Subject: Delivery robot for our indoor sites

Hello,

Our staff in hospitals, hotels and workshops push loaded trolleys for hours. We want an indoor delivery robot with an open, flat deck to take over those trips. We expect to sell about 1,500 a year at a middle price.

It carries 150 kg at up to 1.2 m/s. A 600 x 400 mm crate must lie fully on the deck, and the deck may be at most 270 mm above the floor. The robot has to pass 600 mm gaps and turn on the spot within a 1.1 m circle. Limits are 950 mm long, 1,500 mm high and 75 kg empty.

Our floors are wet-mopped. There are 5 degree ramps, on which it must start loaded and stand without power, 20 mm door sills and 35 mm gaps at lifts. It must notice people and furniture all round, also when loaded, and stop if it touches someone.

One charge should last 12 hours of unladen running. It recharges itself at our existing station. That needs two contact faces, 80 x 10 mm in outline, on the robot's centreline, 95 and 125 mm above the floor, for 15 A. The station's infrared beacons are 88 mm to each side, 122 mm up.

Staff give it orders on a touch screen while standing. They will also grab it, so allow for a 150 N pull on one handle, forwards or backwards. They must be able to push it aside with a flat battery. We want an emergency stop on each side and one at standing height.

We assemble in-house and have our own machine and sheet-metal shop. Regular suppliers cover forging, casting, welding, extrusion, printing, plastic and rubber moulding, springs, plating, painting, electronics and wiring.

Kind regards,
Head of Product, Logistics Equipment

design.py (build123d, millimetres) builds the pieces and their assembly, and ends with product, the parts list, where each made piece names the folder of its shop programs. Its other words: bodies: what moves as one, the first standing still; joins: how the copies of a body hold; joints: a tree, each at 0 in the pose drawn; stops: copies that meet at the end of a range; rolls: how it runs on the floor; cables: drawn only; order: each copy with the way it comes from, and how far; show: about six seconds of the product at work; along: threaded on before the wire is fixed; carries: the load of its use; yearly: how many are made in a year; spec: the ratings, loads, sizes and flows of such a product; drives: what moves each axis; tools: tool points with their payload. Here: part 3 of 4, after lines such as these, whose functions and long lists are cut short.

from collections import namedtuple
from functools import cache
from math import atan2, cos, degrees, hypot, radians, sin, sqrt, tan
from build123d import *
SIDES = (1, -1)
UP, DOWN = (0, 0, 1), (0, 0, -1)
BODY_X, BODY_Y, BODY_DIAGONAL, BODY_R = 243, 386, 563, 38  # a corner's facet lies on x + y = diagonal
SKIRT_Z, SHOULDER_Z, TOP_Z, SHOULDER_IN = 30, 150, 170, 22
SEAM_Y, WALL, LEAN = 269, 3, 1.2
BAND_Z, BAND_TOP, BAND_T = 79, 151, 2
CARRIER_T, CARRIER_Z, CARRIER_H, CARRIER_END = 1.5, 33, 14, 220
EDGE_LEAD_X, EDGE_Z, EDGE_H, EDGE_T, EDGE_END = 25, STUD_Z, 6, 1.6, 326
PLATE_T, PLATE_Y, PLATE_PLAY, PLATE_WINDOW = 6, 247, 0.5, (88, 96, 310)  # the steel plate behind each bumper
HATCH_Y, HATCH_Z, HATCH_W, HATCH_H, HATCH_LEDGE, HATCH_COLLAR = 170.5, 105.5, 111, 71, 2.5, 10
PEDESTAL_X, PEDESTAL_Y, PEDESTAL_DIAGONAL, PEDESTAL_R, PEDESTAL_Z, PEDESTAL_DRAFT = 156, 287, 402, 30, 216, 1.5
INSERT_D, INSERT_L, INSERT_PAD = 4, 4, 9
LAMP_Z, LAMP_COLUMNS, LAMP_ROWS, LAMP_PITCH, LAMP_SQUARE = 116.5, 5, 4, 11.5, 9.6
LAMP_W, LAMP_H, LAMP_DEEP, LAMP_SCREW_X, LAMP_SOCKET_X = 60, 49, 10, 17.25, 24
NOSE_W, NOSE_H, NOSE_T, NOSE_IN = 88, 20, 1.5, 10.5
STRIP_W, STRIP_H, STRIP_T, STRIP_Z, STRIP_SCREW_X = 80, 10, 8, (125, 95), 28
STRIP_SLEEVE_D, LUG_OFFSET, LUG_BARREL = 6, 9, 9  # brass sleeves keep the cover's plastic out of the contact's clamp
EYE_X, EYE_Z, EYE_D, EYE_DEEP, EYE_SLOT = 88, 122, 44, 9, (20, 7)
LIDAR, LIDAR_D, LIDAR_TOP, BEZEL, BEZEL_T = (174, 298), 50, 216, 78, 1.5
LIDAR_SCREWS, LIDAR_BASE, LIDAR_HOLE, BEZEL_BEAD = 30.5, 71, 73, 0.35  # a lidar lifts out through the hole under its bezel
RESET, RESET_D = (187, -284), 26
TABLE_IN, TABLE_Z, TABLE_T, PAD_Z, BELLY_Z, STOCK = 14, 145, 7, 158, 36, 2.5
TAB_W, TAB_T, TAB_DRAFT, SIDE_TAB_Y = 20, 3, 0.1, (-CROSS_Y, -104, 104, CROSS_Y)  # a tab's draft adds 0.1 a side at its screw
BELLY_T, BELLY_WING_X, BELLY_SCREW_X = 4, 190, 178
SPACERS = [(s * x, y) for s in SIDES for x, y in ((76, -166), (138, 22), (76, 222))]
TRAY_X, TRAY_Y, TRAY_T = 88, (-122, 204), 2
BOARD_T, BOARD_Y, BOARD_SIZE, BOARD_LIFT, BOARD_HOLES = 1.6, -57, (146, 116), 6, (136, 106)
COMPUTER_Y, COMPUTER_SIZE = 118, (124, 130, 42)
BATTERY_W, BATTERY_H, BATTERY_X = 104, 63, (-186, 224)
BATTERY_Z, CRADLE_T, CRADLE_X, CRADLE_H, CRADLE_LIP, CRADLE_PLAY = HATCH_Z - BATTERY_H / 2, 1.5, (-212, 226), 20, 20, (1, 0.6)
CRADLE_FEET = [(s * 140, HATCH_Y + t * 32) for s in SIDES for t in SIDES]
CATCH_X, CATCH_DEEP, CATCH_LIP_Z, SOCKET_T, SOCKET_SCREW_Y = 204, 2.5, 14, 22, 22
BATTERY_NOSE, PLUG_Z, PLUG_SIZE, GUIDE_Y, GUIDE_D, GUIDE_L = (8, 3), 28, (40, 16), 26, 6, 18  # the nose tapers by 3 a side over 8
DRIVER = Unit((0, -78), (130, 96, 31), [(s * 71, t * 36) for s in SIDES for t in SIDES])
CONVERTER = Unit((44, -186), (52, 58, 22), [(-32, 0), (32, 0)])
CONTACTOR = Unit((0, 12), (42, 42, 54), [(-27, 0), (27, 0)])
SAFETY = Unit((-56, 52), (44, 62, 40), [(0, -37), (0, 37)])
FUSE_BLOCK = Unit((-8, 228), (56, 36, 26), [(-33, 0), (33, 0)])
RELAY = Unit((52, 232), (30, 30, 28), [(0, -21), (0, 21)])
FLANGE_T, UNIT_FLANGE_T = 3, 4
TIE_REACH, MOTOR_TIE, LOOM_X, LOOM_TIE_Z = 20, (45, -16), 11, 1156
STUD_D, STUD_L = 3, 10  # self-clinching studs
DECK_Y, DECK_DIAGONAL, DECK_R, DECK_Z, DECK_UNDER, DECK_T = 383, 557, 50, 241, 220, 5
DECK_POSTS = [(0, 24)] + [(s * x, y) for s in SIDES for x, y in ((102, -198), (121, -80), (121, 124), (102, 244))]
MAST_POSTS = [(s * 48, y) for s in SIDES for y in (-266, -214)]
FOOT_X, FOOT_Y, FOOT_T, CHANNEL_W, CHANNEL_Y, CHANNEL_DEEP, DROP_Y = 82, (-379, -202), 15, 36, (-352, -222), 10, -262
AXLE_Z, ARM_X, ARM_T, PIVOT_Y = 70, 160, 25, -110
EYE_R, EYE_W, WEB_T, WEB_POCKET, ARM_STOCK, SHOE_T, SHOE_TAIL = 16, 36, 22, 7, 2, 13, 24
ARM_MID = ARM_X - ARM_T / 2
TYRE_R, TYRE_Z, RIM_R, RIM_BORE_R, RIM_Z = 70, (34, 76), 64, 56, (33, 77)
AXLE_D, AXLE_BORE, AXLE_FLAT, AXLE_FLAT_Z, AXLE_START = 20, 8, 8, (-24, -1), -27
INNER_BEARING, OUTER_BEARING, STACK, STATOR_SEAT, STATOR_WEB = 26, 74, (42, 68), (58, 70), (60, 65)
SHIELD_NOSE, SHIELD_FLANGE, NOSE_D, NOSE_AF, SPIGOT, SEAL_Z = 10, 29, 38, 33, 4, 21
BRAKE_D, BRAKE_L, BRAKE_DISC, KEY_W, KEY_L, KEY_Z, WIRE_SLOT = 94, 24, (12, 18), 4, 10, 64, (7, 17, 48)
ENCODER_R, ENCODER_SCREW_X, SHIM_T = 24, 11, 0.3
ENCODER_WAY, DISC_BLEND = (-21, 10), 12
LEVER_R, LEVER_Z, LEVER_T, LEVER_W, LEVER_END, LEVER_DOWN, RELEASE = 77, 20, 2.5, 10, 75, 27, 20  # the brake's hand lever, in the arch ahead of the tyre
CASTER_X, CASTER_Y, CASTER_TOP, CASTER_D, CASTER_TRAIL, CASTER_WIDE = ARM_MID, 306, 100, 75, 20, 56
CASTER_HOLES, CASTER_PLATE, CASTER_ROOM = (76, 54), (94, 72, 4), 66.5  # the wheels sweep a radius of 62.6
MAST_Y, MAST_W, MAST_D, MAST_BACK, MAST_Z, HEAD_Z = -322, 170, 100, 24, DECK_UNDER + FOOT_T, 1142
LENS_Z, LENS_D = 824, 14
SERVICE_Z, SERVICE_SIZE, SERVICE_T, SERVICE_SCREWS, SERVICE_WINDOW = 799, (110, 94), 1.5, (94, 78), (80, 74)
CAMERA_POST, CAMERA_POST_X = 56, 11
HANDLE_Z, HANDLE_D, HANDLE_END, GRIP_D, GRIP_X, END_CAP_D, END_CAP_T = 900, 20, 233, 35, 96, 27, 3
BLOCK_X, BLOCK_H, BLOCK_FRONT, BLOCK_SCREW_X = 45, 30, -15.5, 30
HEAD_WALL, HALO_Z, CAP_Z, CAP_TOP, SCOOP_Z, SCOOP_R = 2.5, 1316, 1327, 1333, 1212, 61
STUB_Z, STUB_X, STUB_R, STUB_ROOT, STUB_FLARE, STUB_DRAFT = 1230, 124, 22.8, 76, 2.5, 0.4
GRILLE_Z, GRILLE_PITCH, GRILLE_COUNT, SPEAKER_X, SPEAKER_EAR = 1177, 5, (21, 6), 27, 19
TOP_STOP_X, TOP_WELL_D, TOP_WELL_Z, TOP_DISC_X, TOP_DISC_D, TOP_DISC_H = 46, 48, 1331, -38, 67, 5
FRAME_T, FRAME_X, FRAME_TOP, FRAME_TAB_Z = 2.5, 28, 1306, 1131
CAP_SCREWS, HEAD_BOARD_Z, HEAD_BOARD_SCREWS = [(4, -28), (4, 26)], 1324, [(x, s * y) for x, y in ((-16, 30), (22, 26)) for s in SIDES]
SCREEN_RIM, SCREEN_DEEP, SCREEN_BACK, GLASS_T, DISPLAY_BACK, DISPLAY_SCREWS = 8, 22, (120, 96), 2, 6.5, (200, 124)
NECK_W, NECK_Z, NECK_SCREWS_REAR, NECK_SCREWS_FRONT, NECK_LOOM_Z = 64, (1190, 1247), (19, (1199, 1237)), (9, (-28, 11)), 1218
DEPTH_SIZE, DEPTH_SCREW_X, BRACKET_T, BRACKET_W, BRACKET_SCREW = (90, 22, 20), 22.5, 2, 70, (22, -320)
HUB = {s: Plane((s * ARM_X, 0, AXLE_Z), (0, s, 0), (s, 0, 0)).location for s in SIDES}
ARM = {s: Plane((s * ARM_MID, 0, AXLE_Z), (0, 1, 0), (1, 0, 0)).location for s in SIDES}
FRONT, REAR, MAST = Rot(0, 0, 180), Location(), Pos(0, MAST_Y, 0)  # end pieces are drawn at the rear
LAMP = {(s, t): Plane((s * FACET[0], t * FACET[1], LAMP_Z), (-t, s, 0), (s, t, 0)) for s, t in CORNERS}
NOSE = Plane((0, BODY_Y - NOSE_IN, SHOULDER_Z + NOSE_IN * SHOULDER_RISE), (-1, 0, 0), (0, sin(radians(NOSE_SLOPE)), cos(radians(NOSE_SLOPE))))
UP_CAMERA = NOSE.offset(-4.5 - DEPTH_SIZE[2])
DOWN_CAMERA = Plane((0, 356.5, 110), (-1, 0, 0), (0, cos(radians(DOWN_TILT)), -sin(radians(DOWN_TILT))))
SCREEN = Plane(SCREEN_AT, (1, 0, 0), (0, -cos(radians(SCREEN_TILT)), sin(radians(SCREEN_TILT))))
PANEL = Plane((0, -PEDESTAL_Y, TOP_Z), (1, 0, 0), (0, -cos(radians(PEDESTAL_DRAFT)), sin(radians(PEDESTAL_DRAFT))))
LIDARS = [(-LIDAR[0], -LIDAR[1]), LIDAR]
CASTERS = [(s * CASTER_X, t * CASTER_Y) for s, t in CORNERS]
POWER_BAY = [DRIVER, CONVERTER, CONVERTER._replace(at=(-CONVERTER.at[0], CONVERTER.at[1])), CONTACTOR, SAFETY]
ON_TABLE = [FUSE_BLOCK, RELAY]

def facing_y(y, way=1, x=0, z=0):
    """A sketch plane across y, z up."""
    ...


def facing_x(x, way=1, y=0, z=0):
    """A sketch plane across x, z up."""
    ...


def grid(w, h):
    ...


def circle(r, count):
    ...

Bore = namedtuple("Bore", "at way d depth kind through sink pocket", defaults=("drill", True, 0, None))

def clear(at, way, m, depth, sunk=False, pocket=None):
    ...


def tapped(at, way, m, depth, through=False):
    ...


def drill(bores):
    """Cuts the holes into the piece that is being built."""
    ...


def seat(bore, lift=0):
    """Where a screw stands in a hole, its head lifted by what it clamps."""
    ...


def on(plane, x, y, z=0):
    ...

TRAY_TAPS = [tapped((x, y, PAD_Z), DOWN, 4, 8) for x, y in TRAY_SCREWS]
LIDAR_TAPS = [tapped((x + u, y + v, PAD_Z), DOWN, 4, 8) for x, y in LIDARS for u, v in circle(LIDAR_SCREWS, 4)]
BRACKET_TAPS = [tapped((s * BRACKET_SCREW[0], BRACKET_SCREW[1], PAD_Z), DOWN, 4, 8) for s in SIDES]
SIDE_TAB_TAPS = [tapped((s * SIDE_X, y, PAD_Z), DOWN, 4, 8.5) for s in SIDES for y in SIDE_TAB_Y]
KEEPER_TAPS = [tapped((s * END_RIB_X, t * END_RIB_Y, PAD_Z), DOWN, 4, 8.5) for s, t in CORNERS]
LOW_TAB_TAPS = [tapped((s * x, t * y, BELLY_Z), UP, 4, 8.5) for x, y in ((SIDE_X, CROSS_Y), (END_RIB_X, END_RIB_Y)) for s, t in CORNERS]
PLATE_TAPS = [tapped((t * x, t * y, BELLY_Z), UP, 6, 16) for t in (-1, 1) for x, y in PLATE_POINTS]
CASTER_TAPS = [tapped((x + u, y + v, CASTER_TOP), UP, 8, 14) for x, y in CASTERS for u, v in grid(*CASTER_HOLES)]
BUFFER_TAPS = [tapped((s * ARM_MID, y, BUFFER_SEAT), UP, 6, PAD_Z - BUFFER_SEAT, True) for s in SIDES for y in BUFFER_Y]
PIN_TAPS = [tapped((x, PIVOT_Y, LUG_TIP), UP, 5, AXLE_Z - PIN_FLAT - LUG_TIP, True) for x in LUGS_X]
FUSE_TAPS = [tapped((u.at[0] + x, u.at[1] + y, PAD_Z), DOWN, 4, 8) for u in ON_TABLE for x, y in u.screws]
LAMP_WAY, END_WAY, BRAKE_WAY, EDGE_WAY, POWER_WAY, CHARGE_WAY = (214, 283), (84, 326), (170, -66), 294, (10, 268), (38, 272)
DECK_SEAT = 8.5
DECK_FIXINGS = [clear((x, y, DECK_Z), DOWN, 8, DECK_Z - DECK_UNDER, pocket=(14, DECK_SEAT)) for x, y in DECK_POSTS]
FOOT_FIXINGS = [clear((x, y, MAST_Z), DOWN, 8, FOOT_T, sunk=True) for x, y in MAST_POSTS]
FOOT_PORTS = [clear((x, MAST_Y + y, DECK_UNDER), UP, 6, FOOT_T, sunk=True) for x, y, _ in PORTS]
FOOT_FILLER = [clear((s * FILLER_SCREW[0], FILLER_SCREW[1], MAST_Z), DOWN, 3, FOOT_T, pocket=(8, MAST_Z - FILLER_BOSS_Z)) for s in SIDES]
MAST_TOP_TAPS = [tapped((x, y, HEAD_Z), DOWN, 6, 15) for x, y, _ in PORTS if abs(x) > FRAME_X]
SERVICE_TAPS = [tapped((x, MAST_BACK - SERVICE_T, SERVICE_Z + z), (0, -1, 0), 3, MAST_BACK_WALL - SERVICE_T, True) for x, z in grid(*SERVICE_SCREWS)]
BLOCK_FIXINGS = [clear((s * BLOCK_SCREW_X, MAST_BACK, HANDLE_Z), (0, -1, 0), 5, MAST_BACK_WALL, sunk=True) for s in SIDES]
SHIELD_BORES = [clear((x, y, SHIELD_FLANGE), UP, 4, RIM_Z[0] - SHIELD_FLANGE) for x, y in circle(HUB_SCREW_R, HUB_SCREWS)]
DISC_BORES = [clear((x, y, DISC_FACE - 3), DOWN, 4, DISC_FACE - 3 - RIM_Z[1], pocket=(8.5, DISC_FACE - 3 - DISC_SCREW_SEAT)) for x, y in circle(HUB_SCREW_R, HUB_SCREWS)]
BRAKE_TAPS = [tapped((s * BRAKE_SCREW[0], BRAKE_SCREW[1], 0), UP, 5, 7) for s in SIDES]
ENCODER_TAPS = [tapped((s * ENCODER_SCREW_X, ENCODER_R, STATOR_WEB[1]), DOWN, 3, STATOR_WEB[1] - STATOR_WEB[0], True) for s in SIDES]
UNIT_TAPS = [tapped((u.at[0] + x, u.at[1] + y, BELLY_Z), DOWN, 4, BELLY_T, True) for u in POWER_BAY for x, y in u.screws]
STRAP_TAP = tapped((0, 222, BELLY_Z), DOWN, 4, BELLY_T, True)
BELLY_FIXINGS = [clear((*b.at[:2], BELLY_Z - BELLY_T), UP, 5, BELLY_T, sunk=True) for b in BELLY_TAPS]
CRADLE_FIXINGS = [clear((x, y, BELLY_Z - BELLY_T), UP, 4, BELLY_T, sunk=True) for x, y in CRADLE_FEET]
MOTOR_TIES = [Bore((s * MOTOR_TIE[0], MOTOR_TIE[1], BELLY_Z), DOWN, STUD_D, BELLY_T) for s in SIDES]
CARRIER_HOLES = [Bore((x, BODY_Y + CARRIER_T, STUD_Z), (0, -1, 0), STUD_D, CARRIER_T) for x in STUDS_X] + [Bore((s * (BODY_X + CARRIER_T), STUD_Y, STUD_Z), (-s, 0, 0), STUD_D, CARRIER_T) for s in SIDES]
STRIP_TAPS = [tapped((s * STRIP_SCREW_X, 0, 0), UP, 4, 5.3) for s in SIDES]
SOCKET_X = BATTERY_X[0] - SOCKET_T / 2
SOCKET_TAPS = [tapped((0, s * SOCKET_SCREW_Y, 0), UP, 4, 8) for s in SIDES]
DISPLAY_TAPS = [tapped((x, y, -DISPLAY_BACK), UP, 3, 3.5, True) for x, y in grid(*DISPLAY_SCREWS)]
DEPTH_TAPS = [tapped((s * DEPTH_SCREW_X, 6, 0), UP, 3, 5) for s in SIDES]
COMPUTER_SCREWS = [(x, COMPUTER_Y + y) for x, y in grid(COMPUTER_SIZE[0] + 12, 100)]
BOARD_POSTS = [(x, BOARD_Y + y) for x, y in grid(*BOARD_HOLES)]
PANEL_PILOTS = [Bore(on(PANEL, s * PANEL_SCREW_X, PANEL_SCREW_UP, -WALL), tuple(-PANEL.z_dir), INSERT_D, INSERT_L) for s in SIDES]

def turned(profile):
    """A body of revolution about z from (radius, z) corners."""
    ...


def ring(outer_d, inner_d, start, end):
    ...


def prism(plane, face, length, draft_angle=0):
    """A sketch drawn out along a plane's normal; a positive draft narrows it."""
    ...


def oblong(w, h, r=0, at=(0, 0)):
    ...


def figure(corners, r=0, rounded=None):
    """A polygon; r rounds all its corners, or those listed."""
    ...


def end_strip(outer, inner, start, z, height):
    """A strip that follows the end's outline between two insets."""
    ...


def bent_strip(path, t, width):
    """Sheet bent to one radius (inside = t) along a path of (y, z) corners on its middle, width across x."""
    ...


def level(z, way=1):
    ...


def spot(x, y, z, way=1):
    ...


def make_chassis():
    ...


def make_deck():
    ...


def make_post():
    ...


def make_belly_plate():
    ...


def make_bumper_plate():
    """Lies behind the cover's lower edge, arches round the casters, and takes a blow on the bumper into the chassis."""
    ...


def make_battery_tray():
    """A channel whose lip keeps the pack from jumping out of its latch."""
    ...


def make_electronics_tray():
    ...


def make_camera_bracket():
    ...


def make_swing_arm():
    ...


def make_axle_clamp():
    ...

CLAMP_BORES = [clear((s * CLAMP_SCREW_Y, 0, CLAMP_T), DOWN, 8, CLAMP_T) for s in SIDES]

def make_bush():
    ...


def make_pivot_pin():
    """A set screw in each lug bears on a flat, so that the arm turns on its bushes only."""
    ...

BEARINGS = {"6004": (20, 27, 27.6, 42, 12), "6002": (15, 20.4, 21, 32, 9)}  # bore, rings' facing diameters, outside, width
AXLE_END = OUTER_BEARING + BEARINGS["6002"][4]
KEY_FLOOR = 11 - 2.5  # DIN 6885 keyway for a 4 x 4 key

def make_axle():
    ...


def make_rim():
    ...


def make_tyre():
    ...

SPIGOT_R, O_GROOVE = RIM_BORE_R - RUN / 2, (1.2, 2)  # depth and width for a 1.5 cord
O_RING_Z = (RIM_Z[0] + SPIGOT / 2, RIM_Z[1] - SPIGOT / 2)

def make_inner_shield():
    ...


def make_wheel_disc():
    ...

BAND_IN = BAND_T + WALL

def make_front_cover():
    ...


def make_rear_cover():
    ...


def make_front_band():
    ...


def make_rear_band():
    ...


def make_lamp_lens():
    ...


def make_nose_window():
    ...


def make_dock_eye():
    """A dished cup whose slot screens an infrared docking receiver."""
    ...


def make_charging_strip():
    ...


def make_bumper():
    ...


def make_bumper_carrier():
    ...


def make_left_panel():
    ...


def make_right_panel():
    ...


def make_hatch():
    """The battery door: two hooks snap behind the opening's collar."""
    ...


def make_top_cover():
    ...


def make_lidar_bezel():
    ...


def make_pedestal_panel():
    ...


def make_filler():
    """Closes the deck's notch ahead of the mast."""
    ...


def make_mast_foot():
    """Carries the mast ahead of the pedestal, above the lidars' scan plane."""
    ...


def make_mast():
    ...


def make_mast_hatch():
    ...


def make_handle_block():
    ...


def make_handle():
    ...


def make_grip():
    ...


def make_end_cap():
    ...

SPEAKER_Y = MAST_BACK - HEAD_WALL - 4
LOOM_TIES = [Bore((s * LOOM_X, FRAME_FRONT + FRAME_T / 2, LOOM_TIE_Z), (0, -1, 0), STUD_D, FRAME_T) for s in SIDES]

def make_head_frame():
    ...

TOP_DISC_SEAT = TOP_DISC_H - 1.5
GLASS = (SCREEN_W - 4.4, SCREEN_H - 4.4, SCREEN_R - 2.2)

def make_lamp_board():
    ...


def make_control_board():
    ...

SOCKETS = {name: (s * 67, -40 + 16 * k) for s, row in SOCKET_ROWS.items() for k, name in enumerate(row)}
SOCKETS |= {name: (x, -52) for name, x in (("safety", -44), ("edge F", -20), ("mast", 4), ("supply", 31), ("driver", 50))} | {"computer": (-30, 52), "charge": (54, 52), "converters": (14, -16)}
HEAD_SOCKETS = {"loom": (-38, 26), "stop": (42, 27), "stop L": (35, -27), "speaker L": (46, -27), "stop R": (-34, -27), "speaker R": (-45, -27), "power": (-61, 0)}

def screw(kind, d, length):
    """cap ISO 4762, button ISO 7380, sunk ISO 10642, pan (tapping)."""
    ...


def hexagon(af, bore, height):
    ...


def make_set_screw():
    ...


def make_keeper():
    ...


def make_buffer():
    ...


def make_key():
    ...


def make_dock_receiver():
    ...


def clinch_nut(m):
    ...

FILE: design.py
@cache
def make_strip_lug():
    with BuildPart() as part:
        add(prism(level(0), oblong(9, 9 + LUG_OFFSET, 9, (0, -LUG_OFFSET / 2)), 0.8))
        add(Pos(0, -LUG_OFFSET) * ring(5.5, 0, 0, LUG_BARREL))
        drill([Bore((0, 0, 0), UP, 4.3, 0.8)])
    return part.part


TRAY_STANDOFF, CAMERA_STANDOFF, SPACER_STUD = 8, 6, 6
COVER_SPACER, TRAY_SPACER, CAMERA_SPACER = (4, PEDESTAL_Z - WALL - PAD_Z), (4, BATTERY_Z - BELLY_Z - TRAY_STANDOFF), (3, CAMERA_POST - CAMERA_STANDOFF)  # thread, length


def spacer_tap(m, length):
    return tapped((0, 0, length), DOWN, m, 9)


@cache
def make_spacer(m, length):
    with BuildPart() as part:
        with BuildSketch():
            RegularPolygon({3: 5.5, 4: 7}[m] / 2, 6, major_radius=False)
        extrude(amount=length)
        add(ring(m, 0, -SPACER_STUD, 0))
        drill([spacer_tap(m, length)])
    return part.part


@cache
def make_stator():
    with BuildPart() as part:
        add(ring(99, 62, *STACK))
        with BuildSketch(level(STACK[0] - 3.5)):
            with PolarLocations(39.5, 27):
                RectangleRounded(13, 6.6, 2.5)
        extrude(amount=STACK[1] - STACK[0] + 7)
        add([ring(64, 30, *STATOR_WEB), ring(32, 22, *STATOR_SEAT)])
        add(prism(level(STATOR_SEAT[0]), oblong(KEY_W, 6, 0, (0, -9.8)), 13), mode=Mode.SUBTRACT)
        drill([*ENCODER_TAPS, Bore((*ENCODER_WAY, STATOR_WEB[1]), DOWN, 7, STATOR_WEB[1] - STATOR_WEB[0])])
    return part.part


@cache
def make_magnet_ring():
    with BuildPart() as part:
        add(ring(2 * RIM_BORE_R - 0.06, 105, *STACK))
        with BuildSketch(level(STACK[0])):
            with PolarLocations(51.5, 30):
                Rectangle(3, 9)
        extrude(amount=STACK[1] - STACK[0])
    return part.part


@cache
def make_brake():
    with BuildPart() as part:
        add(ring(BRAKE_D, 22, 0, BRAKE_L))
        add([ring(BRAKE_D - 12, 0, BRAKE_DISC[0] - 0.2, BRAKE_DISC[1] + 0.2), ring(NOSE_D + 2, 0, SHIELD_NOSE - 1, BRAKE_L)], mode=Mode.SUBTRACT)
        add(ring(BRAKE_D + 1, BRAKE_D - 14, LEVER_Z - 0.1, LEVER_Z + LEVER_T + 0.1), mode=Mode.SUBTRACT)
        drill(BRAKE_TAPS)
    return part.part


@cache
def make_brake_lever():
    """Turns a cam ring that lifts the armature; a detent in the brake keeps it at either end."""
    with BuildPart() as part:
        add(ring(BRAKE_D - 1, BRAKE_D - 13.8, LEVER_Z, LEVER_Z + LEVER_T))
        root = BRAKE_D / 2 - 3
        arm = [(root, LEVER_Z), (LEVER_R + LEVER_T / 2, LEVER_Z), (LEVER_R + LEVER_T / 2, LEVER_END), (LEVER_R - LEVER_T / 2, LEVER_END), (LEVER_R - LEVER_T / 2, LEVER_Z + LEVER_T), (root, LEVER_Z + LEVER_T)]
        add(prism(facing_y(LEVER_W / 2, -1), figure(arm, LEVER_T, [arm[1], arm[4]]), LEVER_W))
    return part.part


@cache
def make_brake_disc():
    with BuildPart() as part:
        with BuildSketch(level(BRAKE_DISC[0])):
            Circle(NOSE_D / 2 + 0.05)
            Rectangle(NOSE_D + 1, NOSE_AF + 0.1, mode=Mode.INTERSECT)
        bore = extrude(amount=BRAKE_DISC[1] - BRAKE_DISC[0], mode=Mode.PRIVATE)
        add(ring(BRAKE_D - 14, 0, *BRAKE_DISC))
        add(bore, mode=Mode.SUBTRACT)
    return part.part


@cache
def make_encoder_head():
    with BuildPart() as part:
        add(prism(spot(0, ENCODER_R, STATOR_WEB[1]), oblong(2 * ENCODER_SCREW_X + 6, 7, 3), 2))
        add(prism(spot(0, ENCODER_R, STATOR_WEB[1]), oblong(14, 7), 4.7))
        drill([clear(b.at, UP, 3, 2) for b in ENCODER_TAPS])
    return part.part


@cache
def make_o_ring():
    with BuildPart() as part:
        Torus(RIM_BORE_R - O_GROOVE[0] / 2, 0.75)
    return part.part


@cache
def make_caster_plate():
    with BuildPart() as part:
        add(prism(level(0, -1), oblong(*CASTER_PLATE[:2], 9), CASTER_PLATE[2]))
        add([ring(54, 0, -10, 0), ring(14, 0, -17, 0), ring(24, 0, -20, -17)])
        drill([clear((x, y, 0), DOWN, 8, CASTER_PLATE[2]) for x, y in grid(*CASTER_HOLES)])
    return part.part


CASTER_AXLE = CASTER_D / 2 - CASTER_TOP


@cache
def make_caster_fork():
    """A swivel head with one leg between the twin wheels."""
    with BuildPart() as part:
        add(ring(56, 0, -23, -10.05))
        leg = [(20, -22), (-26, -22), (-CASTER_TRAIL - 14, CASTER_AXLE - 14), (8 - CASTER_TRAIL, CASTER_AXLE - 14)]
        add(prism(facing_x(-7.8), figure(leg, 10, leg[2:]), 15.6))
        add([ring(14.1, 0, -17, -10), ring(24.2, 0, -20.05, -16.95)], mode=Mode.SUBTRACT)
        drill([Bore((8, -CASTER_TRAIL, CASTER_AXLE), (-1, 0, 0), 12.1, 16)])
    return part.part


@cache
def make_caster_wheels():
    r, x = CASTER_D / 2, CASTER_WIDE / 2
    with BuildPart() as part:
        add([ring(CASTER_D, 0, 8, x), ring(CASTER_D, 0, -x, -8)])
        fillet(part.edges().filter_by(GeomType.CIRCLE), 4)
        add([ring(2 * r - 20, 22, s * (x - 3), s * x) for s in SIDES], mode=Mode.SUBTRACT)
        add(ring(12, 0, -x, x))
    return part.part


def make_battery():
    """42 round cells, seven in series, and their management board in a steel case. It has a tapered nose, a grip, a socket for a cable charger and a sprung catch with a lip for a finger."""
    back, front = BATTERY_X
    nose = facing_x(back + BATTERY_NOSE[0], -1, 0, BATTERY_H / 2)
    with BuildPart() as part:
        add(prism(facing_x(back + BATTERY_NOSE[0], 1, 0, BATTERY_H / 2), oblong(BATTERY_W, BATTERY_H, 4), front - back - BATTERY_NOSE[0]))
        add(prism(nose, oblong(BATTERY_W, BATTERY_H, 4), BATTERY_NOSE[0], degrees(atan2(BATTERY_NOSE[1], BATTERY_NOSE[0]))))
        add(prism(facing_x(front, -1, 0, BATTERY_H / 2 + 4), oblong(68, 38, 6), 24), mode=Mode.SUBTRACT)
        add(prism(facing_x(front, -1, 0, BATTERY_H / 2 + 15), oblong(72, 12), 6))
        root, riser = CATCH_X - 40, CATCH_X + 5
        add(prism(facing_y(12, -1), figure([(root, 0), (front, 0), (front, 20), (riser - 4, 20), (riser - 4, CATCH_DEEP + 3), (root, CATCH_DEEP + 3)]), 24), mode=Mode.SUBTRACT)
        barb = [(root - 1, 0), (CATCH_X - 4, 0), (CATCH_X + 1.5, -CATCH_DEEP), (CATCH_X + 1.5, 0)]
        lip = [(riser + 1.5, 0), (riser + 1.5, CATCH_LIP_Z), (front, CATCH_LIP_Z), (front, CATCH_LIP_Z + 1.5), (riser, CATCH_LIP_Z + 1.5), (riser, 1.5), (root - 1, 1.5)]
        add(prism(facing_y(10, -1), figure(barb + lip), 20))
        add(prism(facing_x(back, 1, 0, PLUG_Z), oblong(PLUG_SIZE[0] + 1, PLUG_SIZE[1] + 1, 3), 12), mode=Mode.SUBTRACT)
        drill([Bore((back, s * GUIDE_Y, PLUG_Z), (1, 0, 0), GUIDE_D + 0.2, GUIDE_L + 1, through=False, sink=GUIDE_D + 3) for s in SIDES] + [Bore((front, 43, BATTERY_H / 2), (-1, 0, 0), 11, 12, through=False)])
    return part.part


def make_battery_socket():
    """Two pointed guide pins centre the pack before the contacts meet, and take its side loads."""
    r = GUIDE_D / 2
    with BuildPart() as part:
        add(prism(level(0), oblong(SOCKET_T, 2 * GUIDE_Y + 10, 2), 42))
        add(prism(facing_x(SOCKET_T / 2, 1, 0, PLUG_Z), oblong(*PLUG_SIZE, 3), 11))
        chamfer(part.edges().group_by(Axis.X)[-1], 1.5)
        add([facing_x(SOCKET_T / 2, 1, s * GUIDE_Y, PLUG_Z).location * turned([(0, 0), (r, 0), (r, GUIDE_L - 5), (0.8, GUIDE_L), (0, GUIDE_L)]) for s in SIDES])
        drill(SOCKET_TAPS)
    return part.part


@cache
def cased(size, screws, fins=0, round_case=False, flange=UNIT_FLANGE_T, m=4):
    """A bought unit on a screw flange."""
    reach = [max(size[k] / 2, *(abs(p[k]) + 5 for p in screws)) for k in (0, 1)]
    with BuildPart() as part:
        add(prism(level(0), oblong(2 * reach[0], 2 * reach[1], 3), flange))
        add(ring(size[0], 0, 0, size[2]) if round_case else prism(level(0), oblong(*size[:2], 2), size[2]))
        if fins:
            with BuildSketch(level(size[2])):
                with GridLocations((size[0] - 10) / fins, 1, fins, 1):
                    Rectangle((size[0] - 10) / fins - 2, size[1] - 40)
            extrude(amount=-6, mode=Mode.SUBTRACT)
        drill([clear((x, y, 0), UP, m, flange) for x, y in screws])
    return part.part


def make_unit(unit, **look):
    return cased(unit.size, tuple(unit.screws), **look)


@cache
def make_lidar():
    with BuildPart() as part:
        add(ring(LIDAR_BASE, 0, 0, FLANGE_T))
        r, top = LIDAR_D / 2, LIDAR_TOP - PAD_Z
        add(turned([(0, 0), (r + 1, 0), (r + 1, 8), (r, 8), (r, 26), (r - 1, 27), (r - 3, top - 8), (r - 2, top - 7), (r - 2, top - 1), (r - 3, top), (0, top)]))
        drill([clear((x, y, 0), UP, 4, FLANGE_T) for x, y in circle(LIDAR_SCREWS, 4)])
    return part.part


@cache
def make_depth_camera():
    with BuildPart() as part:
        add(prism(level(0), oblong(*DEPTH_SIZE[:2], 6), DEPTH_SIZE[2]))
        add([prism(spot(x, 0, DEPTH_SIZE[2], -1), oblong(12, 11, 4), 1) for x in (-30, -8, 8, 30)], mode=Mode.SUBTRACT)
        drill(DEPTH_TAPS)
    return part.part


def make_mast_camera():
    """A board camera with its lens barrel; z = 0 is the board's back."""
    reach = MAST_BACK - CAMERA_POST + MAST_D / 2
    with BuildPart() as part:
        add(prism(level(0), oblong(30, 20, 2), BOARD_T))
        add(turned([(0, 0), (LENS_D / 2, 0), (LENS_D / 2, reach + 0.6), (5, reach + 0.6), (4.5, reach - 0.6), (2.5, reach + 0.6), (0, reach + 1)]))
        drill([clear((s * CAMERA_POST_X, 0, 0), UP, 3, BOARD_T) for s in SIDES])
    return part.part


def make_display():
    with BuildPart() as part:
        add(prism(level(-GLASS_T), oblong(*GLASS), GLASS_T))
        add(prism(level(-DISPLAY_BACK), oblong(228, 143, 2), DISPLAY_BACK - GLASS_T))  # 10.1 inch panel
        add(prism(level(-GLASS_T - 8), oblong(90, 56, 2), 4))
        drill(DISPLAY_TAPS)
    return part.part


@cache
def make_speaker():
    with BuildPart() as part:
        add(prism(level(-4), oblong(44, 28, 8), 14))
        add(prism(level(0), oblong(8, 2 * SPEAKER_EAR + 6, 3), 2))
        add(prism(level(-4), oblong(38, 22, 8), 1.5), mode=Mode.SUBTRACT)
        drill([Bore((0, s * SPEAKER_EAR, 0), UP, 2.6, 2) for s in SIDES])
    return part.part


STOP_BODY_L, STOP_COLLAR = 40, 9


@cache
def make_stop_body():
    return turned([(0, -STOP_BODY_L), (10, -STOP_BODY_L), (10, -14), (11, -14), (11, 0), (13.5, 0), (13.5, STOP_COLLAR), (0, STOP_COLLAR)])


@cache
def make_stop_cap():
    with BuildPart() as part:
        add(ring(30, 0, STOP_COLLAR, STOP_COLLAR + 10))
        fillet(part.edges().group_by(Axis.Z)[-1], 4.5)
        fillet(part.edges().group_by(Axis.Z)[0], 1.5)
        add(ring(31, 28.4, STOP_COLLAR + 3.6, STOP_COLLAR + 4.6), mode=Mode.SUBTRACT)
    return part.part


def flat_button(d, head, length):
    return turned([(0, -length), (d / 2, -length), (d / 2, 0), (head / 2, 0), (head / 2, 0.8), (head / 2 - 0.7, 1.5), (d / 2 - 1, 1.5), (d / 2 - 1, 1), (d / 2 - 2, 1), (d / 2 - 2, 1.5), (0, 1.5)])


def make_strap():
    """Trails on the floor."""
    floor = BELLY_T - BELLY_Z + 0.5
    with BuildPart() as part:
        add(bent_strip([(-7, -0.5), (12, -0.5), (24, floor), (40, floor)], 1, 14))
        drill([clear((0, 0, 0), DOWN, 4, 1)])
    return part.part


@cache
def bearing_ring(name, first):
    sizes = BEARINGS[name]
    return ring(sizes[first + 1], sizes[first], 0, sizes[4])


@cache
def make_safety_edge():
    with BuildPart() as part:
        add(end_strip(-CARRIER_T - EDGE_T, -CARRIER_T, CARRIER_END, EDGE_Z - EDGE_H / 2, EDGE_H))
        split(bisect_by=facing_y(EDGE_END), keep=Keep.TOP)
    return part.part


# ---------------------------------------------------------------- wiring

BOARD_Z = PAD_Z + TRAY_T + BOARD_LIFT
BOARD_TOP, LOOM_Z, LANE_X, UNDER_Z = BOARD_Z + BOARD_T, 160, 98, 52  # looms run over the table, beside the boards and under the battery
COMPUTER_FRONT, COMPUTER_REAR = COMPUTER_Y - COMPUTER_SIZE[1] / 2, COMPUTER_Y + COMPUTER_SIZE[1] / 2
RISER_Y, DROP_AT_Y, CHANNEL_Z, MAST_LOOM_Z = -343, -234, MAST_Z - CHANNEL_DEEP / 2, 188


def cable(d, corners, finish="black rubber", bodies=(), radius=4):
    """A cable through the corners of its way, each rounded to so many diameters where there is room."""
    points = [Vector(p) for p in corners]
    ways = [(b - a).normalized() for a, b in zip(points, points[1:])]
    reach = [0, *(radius * d * tan(radians(a.get_angle(b)) / 2) for a, b in zip(ways, ways[1:])), 0]
    fit = [min(1, 0.98 * (b - a).length / max(p + q, 1e-6)) for a, b, p, q in zip(points, points[1:], reach, reach[1:])]
    owners = [*bodies, *["frame"] * len(points)]
    through = [[owners[0], points[0], ways[0]]]
    for k in range(1, len(points) - 1):
        cut = reach[k] * min(fit[k - 1], fit[k])
        through += [[owners[k], points[k] - ways[k - 1] * cut, ways[k - 1]], [owners[k], points[k] + ways[k] * cut, ways[k]]]
    through.append([owners[len(points) - 1], points[-1], ways[-1]])
    return {"d": d, "finish": finish, "through": [[body, [round(v, 2) for v in p], [round(v, 4) for v in way]] for body, p, way in through]}


def to_socket(name, z):
    """Down into a socket of the control board from the height z."""
    x, y = SOCKETS[name]
    return [(x, BOARD_Y + y, z), (x, BOARD_Y + y, BOARD_TOP)]


def by_lane(name, end, y=150):
    """In under the pedestal at that end, along the boards and into a side socket."""
    x, row = SOCKETS[name]
    s, z = (1 if x > 0 else -1), 183 + (row + 40) / 4
    return [(s * 150, end * (y + 22), LOOM_Z), (s * 130, end * y, LOOM_Z), (s * LANE_X, end * (y - 12), z), (s * LANE_X, BOARD_Y + row, z), *to_socket(name, z)]


def up_through(x, y, z):
    return [(x, y, z), (x, y, LOOM_Z)]


def lamp_cable(s, t):
    name, start = f"lamp {'F' if t < 0 else 'R'}{'L' if s > 0 else 'R'}", on(LAMP[s, t], LAMP_SOCKET_X, 0, -LAMP_DEEP - BOARD_T)
    if s == t:
        bend = on(LAMP[s, t], LAMP_SOCKET_X, 0, -21)
        way = [bend, (s * END_WAY[0], bend[1], LAMP_Z), *up_through(s * END_WAY[0], t * END_WAY[1], LAMP_Z), (s * END_WAY[0], t * 298, LOOM_Z), (s * 150, t * 228, LOOM_Z)]
    else:
        way = [on(LAMP[s, t], LAMP_SOCKET_X, 0, -28), *up_through(s * LAMP_WAY[0], t * LAMP_WAY[1], LAMP_Z), (s * 160, t * 240, LOOM_Z)]
    return cable(3, [start, *way, *by_lane(name, t, 166)])


def up_the_mast(x, y):
    """From the computer or the board at y, through the mast foot's channel."""
    return [(x, y, MAST_LOOM_Z), (x, DROP_AT_Y, MAST_LOOM_Z), (x, DROP_AT_Y, CHANNEL_Z), (x, RISER_Y, CHANNEL_Z), (x, RISER_Y, 500)]


def past_camera(x):
    """Round the mast camera and up through the tie that carries the loom's weight."""
    y = MAST_Y + LOOM_TIES[0].at[1] + TIE_REACH
    return [(2.2 * x, RISER_Y, 700), (2.2 * x, RISER_Y, 900), (x, y, 1050), (x, y, LOOM_TIE_Z + 14)]


def from_head_board(name, z):
    x, y = HEAD_SOCKETS[name]
    return [(x, MAST_Y - y, HEAD_BOARD_Z - BOARD_T), (x, MAST_Y - y, z)]


def terminal(unit, x, y):
    return (unit.at[0] + x, unit.at[1] + y, (PAD_Z if unit in ON_TABLE else BELLY_Z) + unit.size[2])


def link(a, b, z):
    """From one upright terminal to another, over the height z."""
    return [a, (*a[:2], z), (*b[:2], z), b]


def to_board(start, name, z):
    """From the power bay up through the table's window."""
    x = SOCKETS[name][0]
    return [start, (*start[:2], z), (x, -150, z), (x, -150, 185), *to_socket(name, 185)]

def harness():
    left, right = {1: "L", -1: "R"}, {1: "left arm", -1: "right arm"}
    driver_back, strip_back = DRIVER.at[1] + DRIVER.size[1] / 2, BODY_Y - BAND_IN - LUG_BARREL
    lug_z, arch_z = [z - LUG_OFFSET for z in STRIP_Z], PEDESTAL_Z - 11
    red, black, cables = "red plastic", "black plastic", []

    def down_from_fuses(x):
        """From a terminal of the fuse block down through the table, to the level of the way under the battery."""
        return [*link(terminal(FUSE_BLOCK, x - FUSE_BLOCK.at[0], 8), (x, POWER_WAY[1], UNDER_Z), arch_z)]

    for s, colour in ((-1, red), (1, black)):
        x, y = -POWER_WAY[0] + 2.7 * s, HATCH_Y - 6 * s
        cables += [cable(5, [*down_from_fuses(x), (x, y, UNDER_Z), (SOCKET_X, y, UNDER_Z), (SOCKET_X, y, BATTERY_Z)], colour)]
    plus, minus = POWER_WAY[0] + 2.7, POWER_WAY[0] - 2.7
    cables += [
        cable(4, [(STRIP_SCREW_X, strip_back, lug_z[0]), (STRIP_SCREW_X, 340, lug_z[0]), *link((*CHARGE_WAY, lug_z[0]), terminal(RELAY, 0, 8), arch_z)], red),
        cable(4, [(-STRIP_SCREW_X, strip_back, lug_z[1]), (-STRIP_SCREW_X, 340, lug_z[1]), *link((-CHARGE_WAY[0], CHARGE_WAY[1], lug_z[1]), terminal(FUSE_BLOCK, -22, 8), arch_z)], black),
        cable(4, link(terminal(RELAY, -6, -4), terminal(FUSE_BLOCK, 22, -2), arch_z), red),
        cable(5, [*down_from_fuses(plus), *link((plus, 64, UNDER_Z), terminal(CONTACTOR, 0, 10), 114)], red),
        cable(5, link(terminal(CONTACTOR, 0, -10), terminal(DRIVER, 0, 39), 114), red),
        cable(5, [*down_from_fuses(minus), (minus, 88, UNDER_Z), (-26, 52, 80), (-28, 20, 96), (-28, -39, 96), terminal(DRIVER, -28, 39)], black),
        cable(4, [terminal(FUSE_BLOCK, 8, -10), (0, 218, 208), (70, 203, 208), (104, 170, 208), (104, -96, 208), (88, -134, 186), (SOCKETS["supply"][0], -134, 186), *to_socket("supply", 186)]),
        cable(4, to_board(terminal(CONVERTER, -8, 18), "converters", 104)),
        cable(4, link(terminal(CONVERTER, -18, 0), terminal(POWER_BAY[2], 18, 0), 84)),
        cable(3, [(SOCKET_X, HATCH_Y, BATTERY_Z), (SOCKET_X, HATCH_Y, 44), (20, HATCH_Y, 44), (20, 90, 44), (35, 72, 44), (35, driver_back, 44)]),
        cable(6, to_board(terminal(SAFETY, 0, 14), "safety", 102)),
        cable(4, link(terminal(SAFETY, 12, -4), terminal(CONTACTOR, -12, 0), 112)),
        cable(3, link(terminal(SAFETY, -10, -22), terminal(DRIVER, -58, 39), 92)),
        cable(3, [terminal(RELAY, 8, -8), (60, 224, 202), (78, 196, 202), (78, 20, 202), *to_socket("charge", 202)]),
        cable(3, to_board(terminal(DRIVER, SOCKETS["driver"][0], -40), "driver", 95)),
        cable(3, [*reversed(to_socket("computer", 183)), (SOCKETS["computer"][0], COMPUTER_FRONT, 183)]),
        cable(3, [(-EDGE_LEAD_X, -BODY_Y - CARRIER_T, EDGE_Z), *up_through(-EDGE_LEAD_X, -EDGE_WAY, EDGE_Z), (-EDGE_LEAD_X, -200, LOOM_Z), (-20, -165, 182), *to_socket("edge F", 182)]),
        cable(3, [(EDGE_LEAD_X, BODY_Y + CARRIER_T, EDGE_Z), *up_through(EDGE_LEAD_X, EDGE_WAY, EDGE_Z), (-80, EDGE_WAY - 4, LOOM_Z), (-146, 226, LOOM_Z), *by_lane("edge R", 1, 146)]),
        cable(3, [(RESET[0] - 11, RESET[1], LOOM_Z), (150, -262, LOOM_Z), *by_lane("reset", -1, 154)]),
        cable(4, [(LIDAR[0] - 18, LIDAR[1] - 18, 163.5), (138, 262, 163.5), (138, 205, 163.5), (100, 200, 185), (45, 208, 185), (45, COMPUTER_REAR, 185)], "blue plastic"),
        cable(4, [(18 - LIDAR[0], 18 - LIDAR[1], 163.5), (-138, -262, 163.5), (-138, -160, 163.5), (-104, -120, 208), (-104, 10, 208), (-56, 22, 192), (-56, COMPUTER_FRONT, 192)], "blue plastic"),
        cable(6, [*reversed(to_socket("mast", MAST_LOOM_Z)), *up_the_mast(-LOOM_X, -190), *past_camera(-LOOM_X), (-38, RISER_Y, 1260), *reversed(from_head_board("loom", 1295))]),
        cable(6, [(24, COMPUTER_FRONT, MAST_LOOM_Z), (24, -140, MAST_LOOM_Z), *up_the_mast(LOOM_X, -190), *past_camera(LOOM_X), (0, RISER_Y + 4, NECK_LOOM_Z), (0, on(SCREEN, 0, -12.5, -GLASS_T - 8)[1], NECK_LOOM_Z)]),
        cable(4, [(-18, COMPUTER_FRONT, MAST_LOOM_Z), (-18, -20, MAST_LOOM_Z), *up_the_mast(0, -80), (0, -328, 760), (0, -328, LENS_Z), (0, MAST_Y + MAST_BACK - CAMERA_POST, LENS_Z)]),
        cable(3, [*from_head_board("stop", 1272), (TOP_STOP_X, MAST_Y, 1272), (TOP_STOP_X, MAST_Y, TOP_WELL_Z - STOP_BODY_L)]),
        cable(2.5, [*from_head_board("power", 1296), (TOP_DISC_X, MAST_Y, 1296), (TOP_DISC_X, MAST_Y, CAP_TOP + TOP_DISC_SEAT - 22)]),
    ]
    for plane, x, z, port in ((UP_CAMERA, 28, 196, 34), (DOWN_CAMERA, 22, 202, 42)):
        start, back = [(-u, -v, w) for u, v, w in (on(plane, 40, 0), on(plane, 40, 0, -24))]
        cables += [cable(4, [start, back, *up_through(x, -EDGE_WAY, back[2]), (x, -205, LOOM_Z), (port, -165, z), (port, 10, z), (port, 30, 194), (port, COMPUTER_FRONT, 194)])]
    for s in SIDES:
        converter = POWER_BAY[1 if s > 0 else 2]
        web = (s * (ARM_X + STATOR_WEB[0]), 0, AXLE_Z - 26)
        head_z = STATOR_WEB[1] + 2.5
        encoder = [(-7, ENCODER_R - 2, head_z), (-10, ENCODER_R - 6, head_z), (*ENCODER_WAY, head_z), (*ENCODER_WAY, STATOR_WEB[0] - 7), (-16, -14, STATOR_WEB[0] - 7), (-5, -26, STATOR_WEB[0] - 7), (-5, -26, STATOR_WEB[0])]
        cables += [
            cable(1.5, [on(Plane(HUB[s]), *p) for p in encoder], bodies=[right[s]] * len(encoder)),
            cable(6, [web, (s * 205, 0, AXLE_Z + 0.4), (s * 116, 0, AXLE_Z), (s * MOTOR_TIE[0], 12, BELLY_Z + TIE_REACH), (s * MOTOR_TIE[0], driver_back, BELLY_Z + TIE_REACH)], "orange plastic", [right[s]] * 2, 3.3),
            cable(3, [(s * BRAKE_WAY[0], 0, AXLE_Z + BRAKE_D / 2), (s * BRAKE_WAY[0], 0, 129), (s * BRAKE_WAY[0], BRAKE_WAY[1], 116), (s * BRAKE_WAY[0], BRAKE_WAY[1], LOOM_Z), (s * 146, -112, LOOM_Z), (s * 128, -122, LOOM_Z), (s * LANE_X, -122, 195), *by_lane(f"brake {left[s]}", -1)[3:]], bodies=[right[s]] * 2),
            cable(3, [(s * EYE_X, BODY_Y - EYE_DEEP - 10, EYE_Z), *up_through(s * (END_WAY[0] + 3), END_WAY[1], EYE_Z), (s * (END_WAY[0] + 3), 300, LOOM_Z), (s * 153, 230, LOOM_Z), *by_lane(f"eye {left[s]}", 1, 156)]),
            cable(4, [terminal(converter, 0, -16), (converter.at[0], -202, 95), (s * 48, -174, 125), (s * 48, -174, 206), (s * 48, 0, 206), (s * 48, 28, 178), (s * 48, COMPUTER_FRONT, 178)], red),
            cable(2.5, [*from_head_board(f"stop {left[s]}", 1285), (s * 40, MAST_Y, STUB_Z), (s * (STUB_X - STOP_BODY_L), MAST_Y, STUB_Z)]),
            cable(2.5, [*from_head_board(f"speaker {left[s]}", 1270), (s * SPEAKER_X, MAST_Y - 12, 1215), (s * SPEAKER_X, MAST_Y - 12, GRILLE_Z), (s * SPEAKER_X, MAST_Y + SPEAKER_Y - 10, GRILLE_Z)]),
            lamp_cable(s, -1), lamp_cable(s, 1),
        ]
    return cables


# ---------------------------------------------------------------- assembly

HUBS, ARMS, ENDS = list(HUB.values()), list(ARM.values()), [FRONT, REAR]
LAMPS = [plane.location for plane in LAMP.values()]
STOPS = [MAST * facing_x(s * (STUB_X - STUB_DRAFT / 2), s, z=STUB_Z).location for s in SIDES] + [MAST * Pos(TOP_STOP_X, 0, TOP_WELL_Z)]
PANEL_WALLS = [HEAD_WALL + STUB_DRAFT / 4, HEAD_WALL + STUB_DRAFT / 4, HEAD_WALL, WALL]  # under the stops and the reset button
CLAMPS = [hub * facing_y(-AXLE_FLAT, -1, z=sum(AXLE_FLAT_Z) / 2).location for hub in HUBS]
LEVERS = [HUB[s] * Rot(0, 0, 180 + LEVER_DOWN if s > 0 else -LEVER_DOWN) for s in SIDES]
HANDLES = [MAST * facing_x(0, s, z=HANDLE_Z).location for s in SIDES]
EYES = [facing_y(BODY_Y, 1, s * EYE_X, EYE_Z).location for s in SIDES]
STRIPS = [facing_y(BODY_Y - BAND_T, z=z).location for z in STRIP_Z]
SPEAKERS = [MAST * facing_y(SPEAKER_Y, -1, s * SPEAKER_X, GRILLE_Z).location for s in SIDES]
SERVICE = MAST * facing_y(MAST_BACK, -1, z=SERVICE_Z).location
MAST_CAMERA = MAST * facing_y(MAST_BACK - CAMERA_POST, -1, z=LENS_Z).location
DEPTH_CAMERAS = [FRONT * plane.location for plane in (UP_CAMERA, DOWN_CAMERA)]
HEAD_BOARD = MAST * level(HEAD_BOARD_Z, -1).location
POWER_KEY = MAST * Pos(TOP_DISC_X, 0, CAP_TOP + TOP_DISC_SEAT)
SOCKET = Pos(SOCKET_X, HATCH_Y, BATTERY_Z)
STRIP_BACKS = {s: [facing_y(BODY_Y - BAND_IN, -1, s * t * STRIP_SCREW_X, z).location for t, z in zip(SIDES, STRIP_Z)] for s in SIDES}  # under the lugs, and under the washers
STUDS = [end * Plane(b.at, z_dir=b.way).location for end in ENDS for b in CARRIER_HOLES]
CAMERA_POSTS = [SERVICE * Pos(s * CAMERA_POST_X, LENS_Z - SERVICE_Z) for s in SIDES]
TIES = [Pos(b.at) for b in MOTOR_TIES] + [MAST * facing_y(b.at[1], 1, b.at[0], b.at[2]).location for b in LOOM_TIES]
NUT_T = 5

if __name__ == "__main__":
    assembly = Compound(children=[
        Location() * make_chassis(),  # Chassis
        Location() * make_deck(),  # Deck
        *[Pos(x, y, PAD_Z) * make_post() for x, y in DECK_POSTS + MAST_POSTS],  # Post
        *[seat(b, -DECK_SEAT) * screw("cap", 8, 25) for b in DECK_FIXINGS],  # Deck screw
        *[Pos(x, y, CASTER_TOP) * make_caster_plate() for x, y in CASTERS],  # Caster plate
        *[Pos(x, y, CASTER_TOP) * make_caster_fork() for x, y in CASTERS],  # Caster fork
        *[Pos(x, y - CASTER_TRAIL, CASTER_D / 2) * Rot(0, 90, 0) * make_caster_wheels() for x, y in CASTERS],  # Caster wheels
        *[seat(b, CASTER_PLATE[2]) * screw("cap", 8, 16) for b in CASTER_TAPS],  # Caster screw
        *[arm * make_swing_arm() for arm in ARMS],  # Swing arm
        *[facing_x(s * ARM_MID + t * EYE_W / 2, t, PIVOT_Y, AXLE_Z).location * make_bush() for s in SIDES for t in SIDES],  # Bush
        *[facing_x(s * ARM_MID, 1, PIVOT_Y, AXLE_Z).location * make_pivot_pin() for s in SIDES],  # Pivot pin
        *[seat(b) * make_set_screw() for b in PIN_TAPS],  # Pin screw
        *[at * make_axle_clamp() for at in CLAMPS],  # Axle clamp
        *[at * seat(b) * screw("cap", 8, 30) for at in CLAMPS for b in CLAMP_BORES],  # Clamp screw
        *[Pos(b.at) * make_buffer() for b in BUFFER_TAPS],  # Buffer
        *[hub * make_axle() for hub in HUBS],  # Axle
        *[hub * facing_y(-KEY_FLOOR, -1, z=KEY_Z).location * make_key() for hub in HUBS],  # Key
        *[hub * make_stator() for hub in HUBS],  # Stator
        *[hub * make_magnet_ring() for hub in HUBS],  # Magnet ring
        *[hub * make_rim() for hub in HUBS],  # Rim
        *[hub * make_tyre() for hub in HUBS],  # Tyre
        *[hub * make_inner_shield() for hub in HUBS],  # Inner shield
        *[hub * make_wheel_disc() for hub in HUBS],  # Wheel disc
        *[hub * seat(b) * screw("button", 4, 12) for hub in HUBS for b in SHIELD_BORES],  # Shield screw
        *[hub * seat(b, -b.pocket[1]) * screw("button", 4, 10) for hub in HUBS for b in DISC_BORES],  # Disc screw
        *[hub * Pos(0, 0, z) * make_o_ring() for hub in HUBS for z in O_RING_Z],  # Hub O-ring
        *[hub * Pos(0, 0, SEAL_Z) * ring(28, AXLE_D, 0, 4) for hub in HUBS],  # Axle seal
        *[hub * ring(AXLE_BORE + 0.4, 6, AXLE_START + 2, AXLE_START + 14) for hub in HUBS],  # Axle grommet
        *[hub * Pos(0, 0, AXLE_END) * ring(31.8, 22, 0, SHIM_T) for hub in HUBS],  # Shim
        *[hub * Pos(0, 0, INNER_BEARING) * bearing_ring("6004", 0) for hub in HUBS],  # Large bearing inner
        *[hub * Pos(0, 0, INNER_BEARING) * bearing_ring("6004", 2) for hub in HUBS],  # Large bearing outer
        *[hub * Pos(0, 0, OUTER_BEARING) * bearing_ring("6002", 0) for hub in HUBS],  # Small bearing inner
        *[hub * Pos(0, 0, OUTER_BEARING) * bearing_ring("6002", 2) for hub in HUBS],  # Small bearing outer
        *[hub * ring(56, 40.1, RIM_Z[1] - SPIGOT - 2.5, RIM_Z[1] - SPIGOT) for hub in HUBS],  # Encoder ring
        *[hub * make_encoder_head() for hub in HUBS],  # Encoder head
        *[hub * seat(b, 2) * screw("button", 3, 6) for hub in HUBS for b in ENCODER_TAPS],  # Encoder screw
        *[hub * make_brake() for hub in HUBS],  # Brake
        *[hub * make_brake_disc() for hub in HUBS],  # Brake disc
        *[at * make_brake_lever() for at in LEVERS],  # Brake lever
        *[hub * seat(b, ARM_T) * screw("cap", 5, 30) for hub in HUBS for b in BRAKE_TAPS],  # Brake screw
        Location() * make_belly_plate(),  # Belly plate
        *[seat(b) * screw("sunk", 5, 12) for b in BELLY_FIXINGS],  # Belly screw
        *[end * make_bumper_plate() for end in ENDS],  # Bumper plate
        *[seat(b, PLATE_T) * screw("sunk", 6, 20) for b in PLATE_TAPS],  # Plate screw
        Location() * make_battery_tray(),  # Battery tray
        *[spot(x, y, BATTERY_Z, -1).location * ring(7.1, 4, 0, TRAY_STANDOFF) for x, y in CRADLE_FEET],  # Tray standoff
        *[spot(x, y, BATTERY_Z - TRAY_STANDOFF, -1).location * make_spacer(*TRAY_SPACER) for x, y in CRADLE_FEET],  # Tray spacer
        *[seat(b) * screw("sunk", 4, 10) for b in CRADLE_FIXINGS],  # Spacer screw
        SOCKET * make_battery_socket(),  # Battery socket
        *[SOCKET * seat(b, CRADLE_T) * screw("button", 4, 8) for b in SOCKET_TAPS],  # Socket screw
        Pos(0, HATCH_Y, BATTERY_Z) * make_battery(),  # Battery
        Pos(*DRIVER.at, BELLY_Z) * make_unit(DRIVER, fins=14),  # Motor driver
        Pos(*POWER_BAY[1].at, BELLY_Z) * make_unit(CONVERTER, fins=6),  # Converter 12 V
        Pos(*POWER_BAY[2].at, BELLY_Z) * make_unit(CONVERTER, fins=6),  # Converter 5 V
        Pos(*FUSE_BLOCK.at, PAD_Z) * make_unit(FUSE_BLOCK),  # Fuse block
        Pos(*CONTACTOR.at, BELLY_Z) * make_unit(CONTACTOR, round_case=True),  # Contactor
        Pos(*SAFETY.at, BELLY_Z) * make_unit(SAFETY),  # Safety controller
        Pos(*RELAY.at, PAD_Z) * make_unit(RELAY),  # Charge relay
        *[seat(b, UNIT_FLANGE_T) * screw("button", 4, 8) for b in UNIT_TAPS],  # Unit screw
        *[seat(b, UNIT_FLANGE_T) * screw("button", 4, 10) for b in FUSE_TAPS],  # Fuse block screw
        Pos(*STRAP_TAP.at[:2], BELLY_Z - BELLY_T) * make_strap(),  # Earthing strap
        spot(*STRAP_TAP.at[:2], BELLY_Z - BELLY_T - 1, -1).location * screw("button", 4, 6),  # Strap screw
        Location() * make_electronics_tray(),  # Electronics tray
        *[seat(b, TRAY_T) * screw("button", 4, 8) for b in TRAY_TAPS],  # Tray screw
        *[Pos(x, y, PAD_Z) * ring(4.2, 3, 0, TRAY_T + BOARD_LIFT) for x, y in BOARD_POSTS],  # Board standoff
        Pos(0, BOARD_Y, BOARD_Z) * make_control_board(),  # Control board
        *[Pos(x, y, BOARD_TOP) * screw("button", 3, 6) for x, y in BOARD_POSTS],  # Board screw
        Pos(0, COMPUTER_Y, PAD_Z + TRAY_T) * cased(COMPUTER_SIZE, tuple((x, y - COMPUTER_Y) for x, y in COMPUTER_SCREWS), 16, flange=FLANGE_T, m=3),  # Computer
        *[spot(x, y, PAD_Z, -1).location * clinch_nut(3) for x, y in COMPUTER_SCREWS],  # Computer nut
        *[Pos(x, y, PAD_Z + TRAY_T + FLANGE_T) * screw("button", 3, 8) for x, y in COMPUTER_SCREWS],  # Computer screw
        *[Pos(x, y, PAD_Z) * make_lidar() for x, y in LIDARS],  # Lidar
        *[seat(b, FLANGE_T) * screw("button", 4, 8) for b in LIDAR_TAPS],  # Lidar screw
        FRONT * make_camera_bracket(),  # Camera bracket
        *[seat(b, BRACKET_T) * screw("button", 4, 8) for b in BRACKET_TAPS],  # Bracket screw
        *[at * make_depth_camera() for at in DEPTH_CAMERAS],  # Depth camera
        *[at * seat(b, BRACKET_T) * screw("button", 3, 6) for at in DEPTH_CAMERAS for b in DEPTH_TAPS],  # Depth camera screw
        Location() * make_left_panel(),  # Left panel
        Rot(0, 0, 180) * make_right_panel(),  # Right panel
        facing_x(BODY_X - WALL, 1, HATCH_Y, HATCH_Z).location * make_hatch(),  # Hatch
        FRONT * make_front_cover(),  # Front cover
        REAR * make_rear_cover(),  # Rear cover
        *[seat(b, TAB_T + 2 * TAB_DRAFT) * screw("button", 4, 10) for b in SIDE_TAB_TAPS + LOW_TAB_TAPS],  # Cover screw
        *[seat(b) * make_keeper() for b in KEEPER_TAPS],  # Cover keeper
        FRONT * make_front_band(),  # Front band
        REAR * make_rear_band(),  # Rear band
        FRONT * NOSE.offset(-NOSE_T).location * make_nose_window(),  # Nose window
        *[at * make_lamp_lens() for at in LAMPS],  # Lamp lens
        *[at * Pos(0, 0, -LAMP_DEEP - BOARD_T) * make_lamp_board() for at in LAMPS],  # Lamp board
        *[at * spot(s * LAMP_SCREW_X, 0, -LAMP_DEEP - BOARD_T, -1).location * screw("pan", 2.2, 6.5) for at in LAMPS for s in SIDES],  # Lamp screw
        *[at * make_dock_eye() for at in EYES],  # Dock eye
        *[at * level(-EYE_DEEP - 2, -1).location * make_dock_receiver() for at in EYES],  # Dock receiver
        *[at * make_charging_strip() for at in STRIPS],  # Charging strip
        *[at * Pos(*b.at[:2], -WALL) * ring(STRIP_SLEEVE_D, 4.3, 0, WALL) for at in STRIPS for b in STRIP_TAPS],  # Strip sleeve
        *[at * make_strip_lug() for at in STRIP_BACKS[1]],  # Strip lug
        *[at * ring(9, 4.3, 0, 0.8) for at in STRIP_BACKS[-1]],  # Strip washer
        *[at * seat(b, WALL + 0.8) * screw("button", 4, 8) for at in STRIPS for b in STRIP_TAPS],  # Strip screw
        *[end * make_bumper() for end in ENDS],  # Bumper
        *[end * make_bumper_carrier() for end in ENDS],  # Bumper carrier
        *[end * make_safety_edge() for end in ENDS],  # Safety edge
        *[at * ring(STUD_D, 0, 0, STUD_L) for at in STUDS],  # Bumper stud
        *[at * Pos(0, 0, CARRIER_T + WALL) * ring(7, 3.2, 0, 0.5) for at in STUDS],  # Bumper washer
        *[at * Pos(0, 0, CARRIER_T + WALL + 0.5) * hexagon(5.5, 3, 4) for at in STUDS],  # Bumper nut
        *[at * make_stop_body() for at in STOPS],  # Stop switch
        *[at * make_stop_cap() for at in STOPS],  # Stop button
        *[at * Pos(0, 0, -wall - NUT_T) * hexagon(26, 22, NUT_T) for at, wall in zip([*STOPS, Pos(*RESET, TOP_Z)], PANEL_WALLS)],  # Panel nut
        *[Pos(x, y, PAD_Z) * make_spacer(*COVER_SPACER) for x, y in SPACERS],  # Cover spacer
        Location() * make_top_cover(),  # Top cover
        *[Pos(x, y, PEDESTAL_Z) * screw("button", 4, 10) for x, y in SPACERS],  # Top cover screw
        *[end * Pos(*LIDAR, TOP_Z) * make_lidar_bezel() for end in ENDS],  # Lidar bezel

        Pos(*RESET, TOP_Z) * flat_button(22, RESET_D, 13),  # Reset button
        PANEL.location * make_pedestal_panel(),  # Pedestal panel
        *[seat(b) * ring(INSERT_D, 3, -INSERT_L, 0) for b in PANEL_PILOTS],  # Panel insert
        *[seat(b, WALL - 1.5) * screw("button", 3, 6) for b in PANEL_PILOTS],  # Panel screw
        Location() * make_mast_foot(),  # Mast foot
        *[seat(b) * screw("sunk", 8, 30) for b in FOOT_FIXINGS],  # Foot screw
        MAST * make_mast(),  # Mast
        *[seat(b) * screw("sunk", 6, 30) for b in FOOT_PORTS],  # Mast screw
        Location() * make_filler(),  # Filler
        *[spot(*b.at[:2], DECK_UNDER, -1).location * screw("pan", 2.9, 16) for b in FOOT_FILLER],  # Filler screw
        SERVICE * make_mast_hatch(),  # Mast hatch
        *[MAST * seat(b, SERVICE_T) * screw("button", 3, 6) for b in SERVICE_TAPS],  # Mast hatch screw
        *[at * ring(4.2, 3, 0, CAMERA_STANDOFF) for at in CAMERA_POSTS],  # Camera standoff
        *[at * Pos(0, 0, CAMERA_STANDOFF) * make_spacer(*CAMERA_SPACER) for at in CAMERA_POSTS],  # Camera spacer
        MAST_CAMERA * make_mast_camera(),  # Mast camera
        *[MAST_CAMERA * Pos(s * CAMERA_POST_X, 0, BOARD_T) * screw("button", 3, 6) for s in SIDES],  # Mast camera screw
        MAST * Pos(0, 0, HANDLE_Z) * make_handle_block(),  # Handle block
        *[MAST * seat(b) * screw("sunk", 5, 12) for b in BLOCK_FIXINGS],  # Block screw
        *[at * Pos(0, 0, BLOCK_X) * make_handle() for at in HANDLES],  # Handle
        *[at * Pos(0, 0, GRIP_X) * make_grip() for at in HANDLES],  # Grip
        *[at * Pos(0, 0, HANDLE_END) * make_end_cap() for at in HANDLES],  # End cap
        MAST * make_head_frame(),  # Head frame
        *[MAST * seat(b, FRAME_T) * screw("button", 6, 16) for b in MAST_TOP_TAPS],  # Frame screw
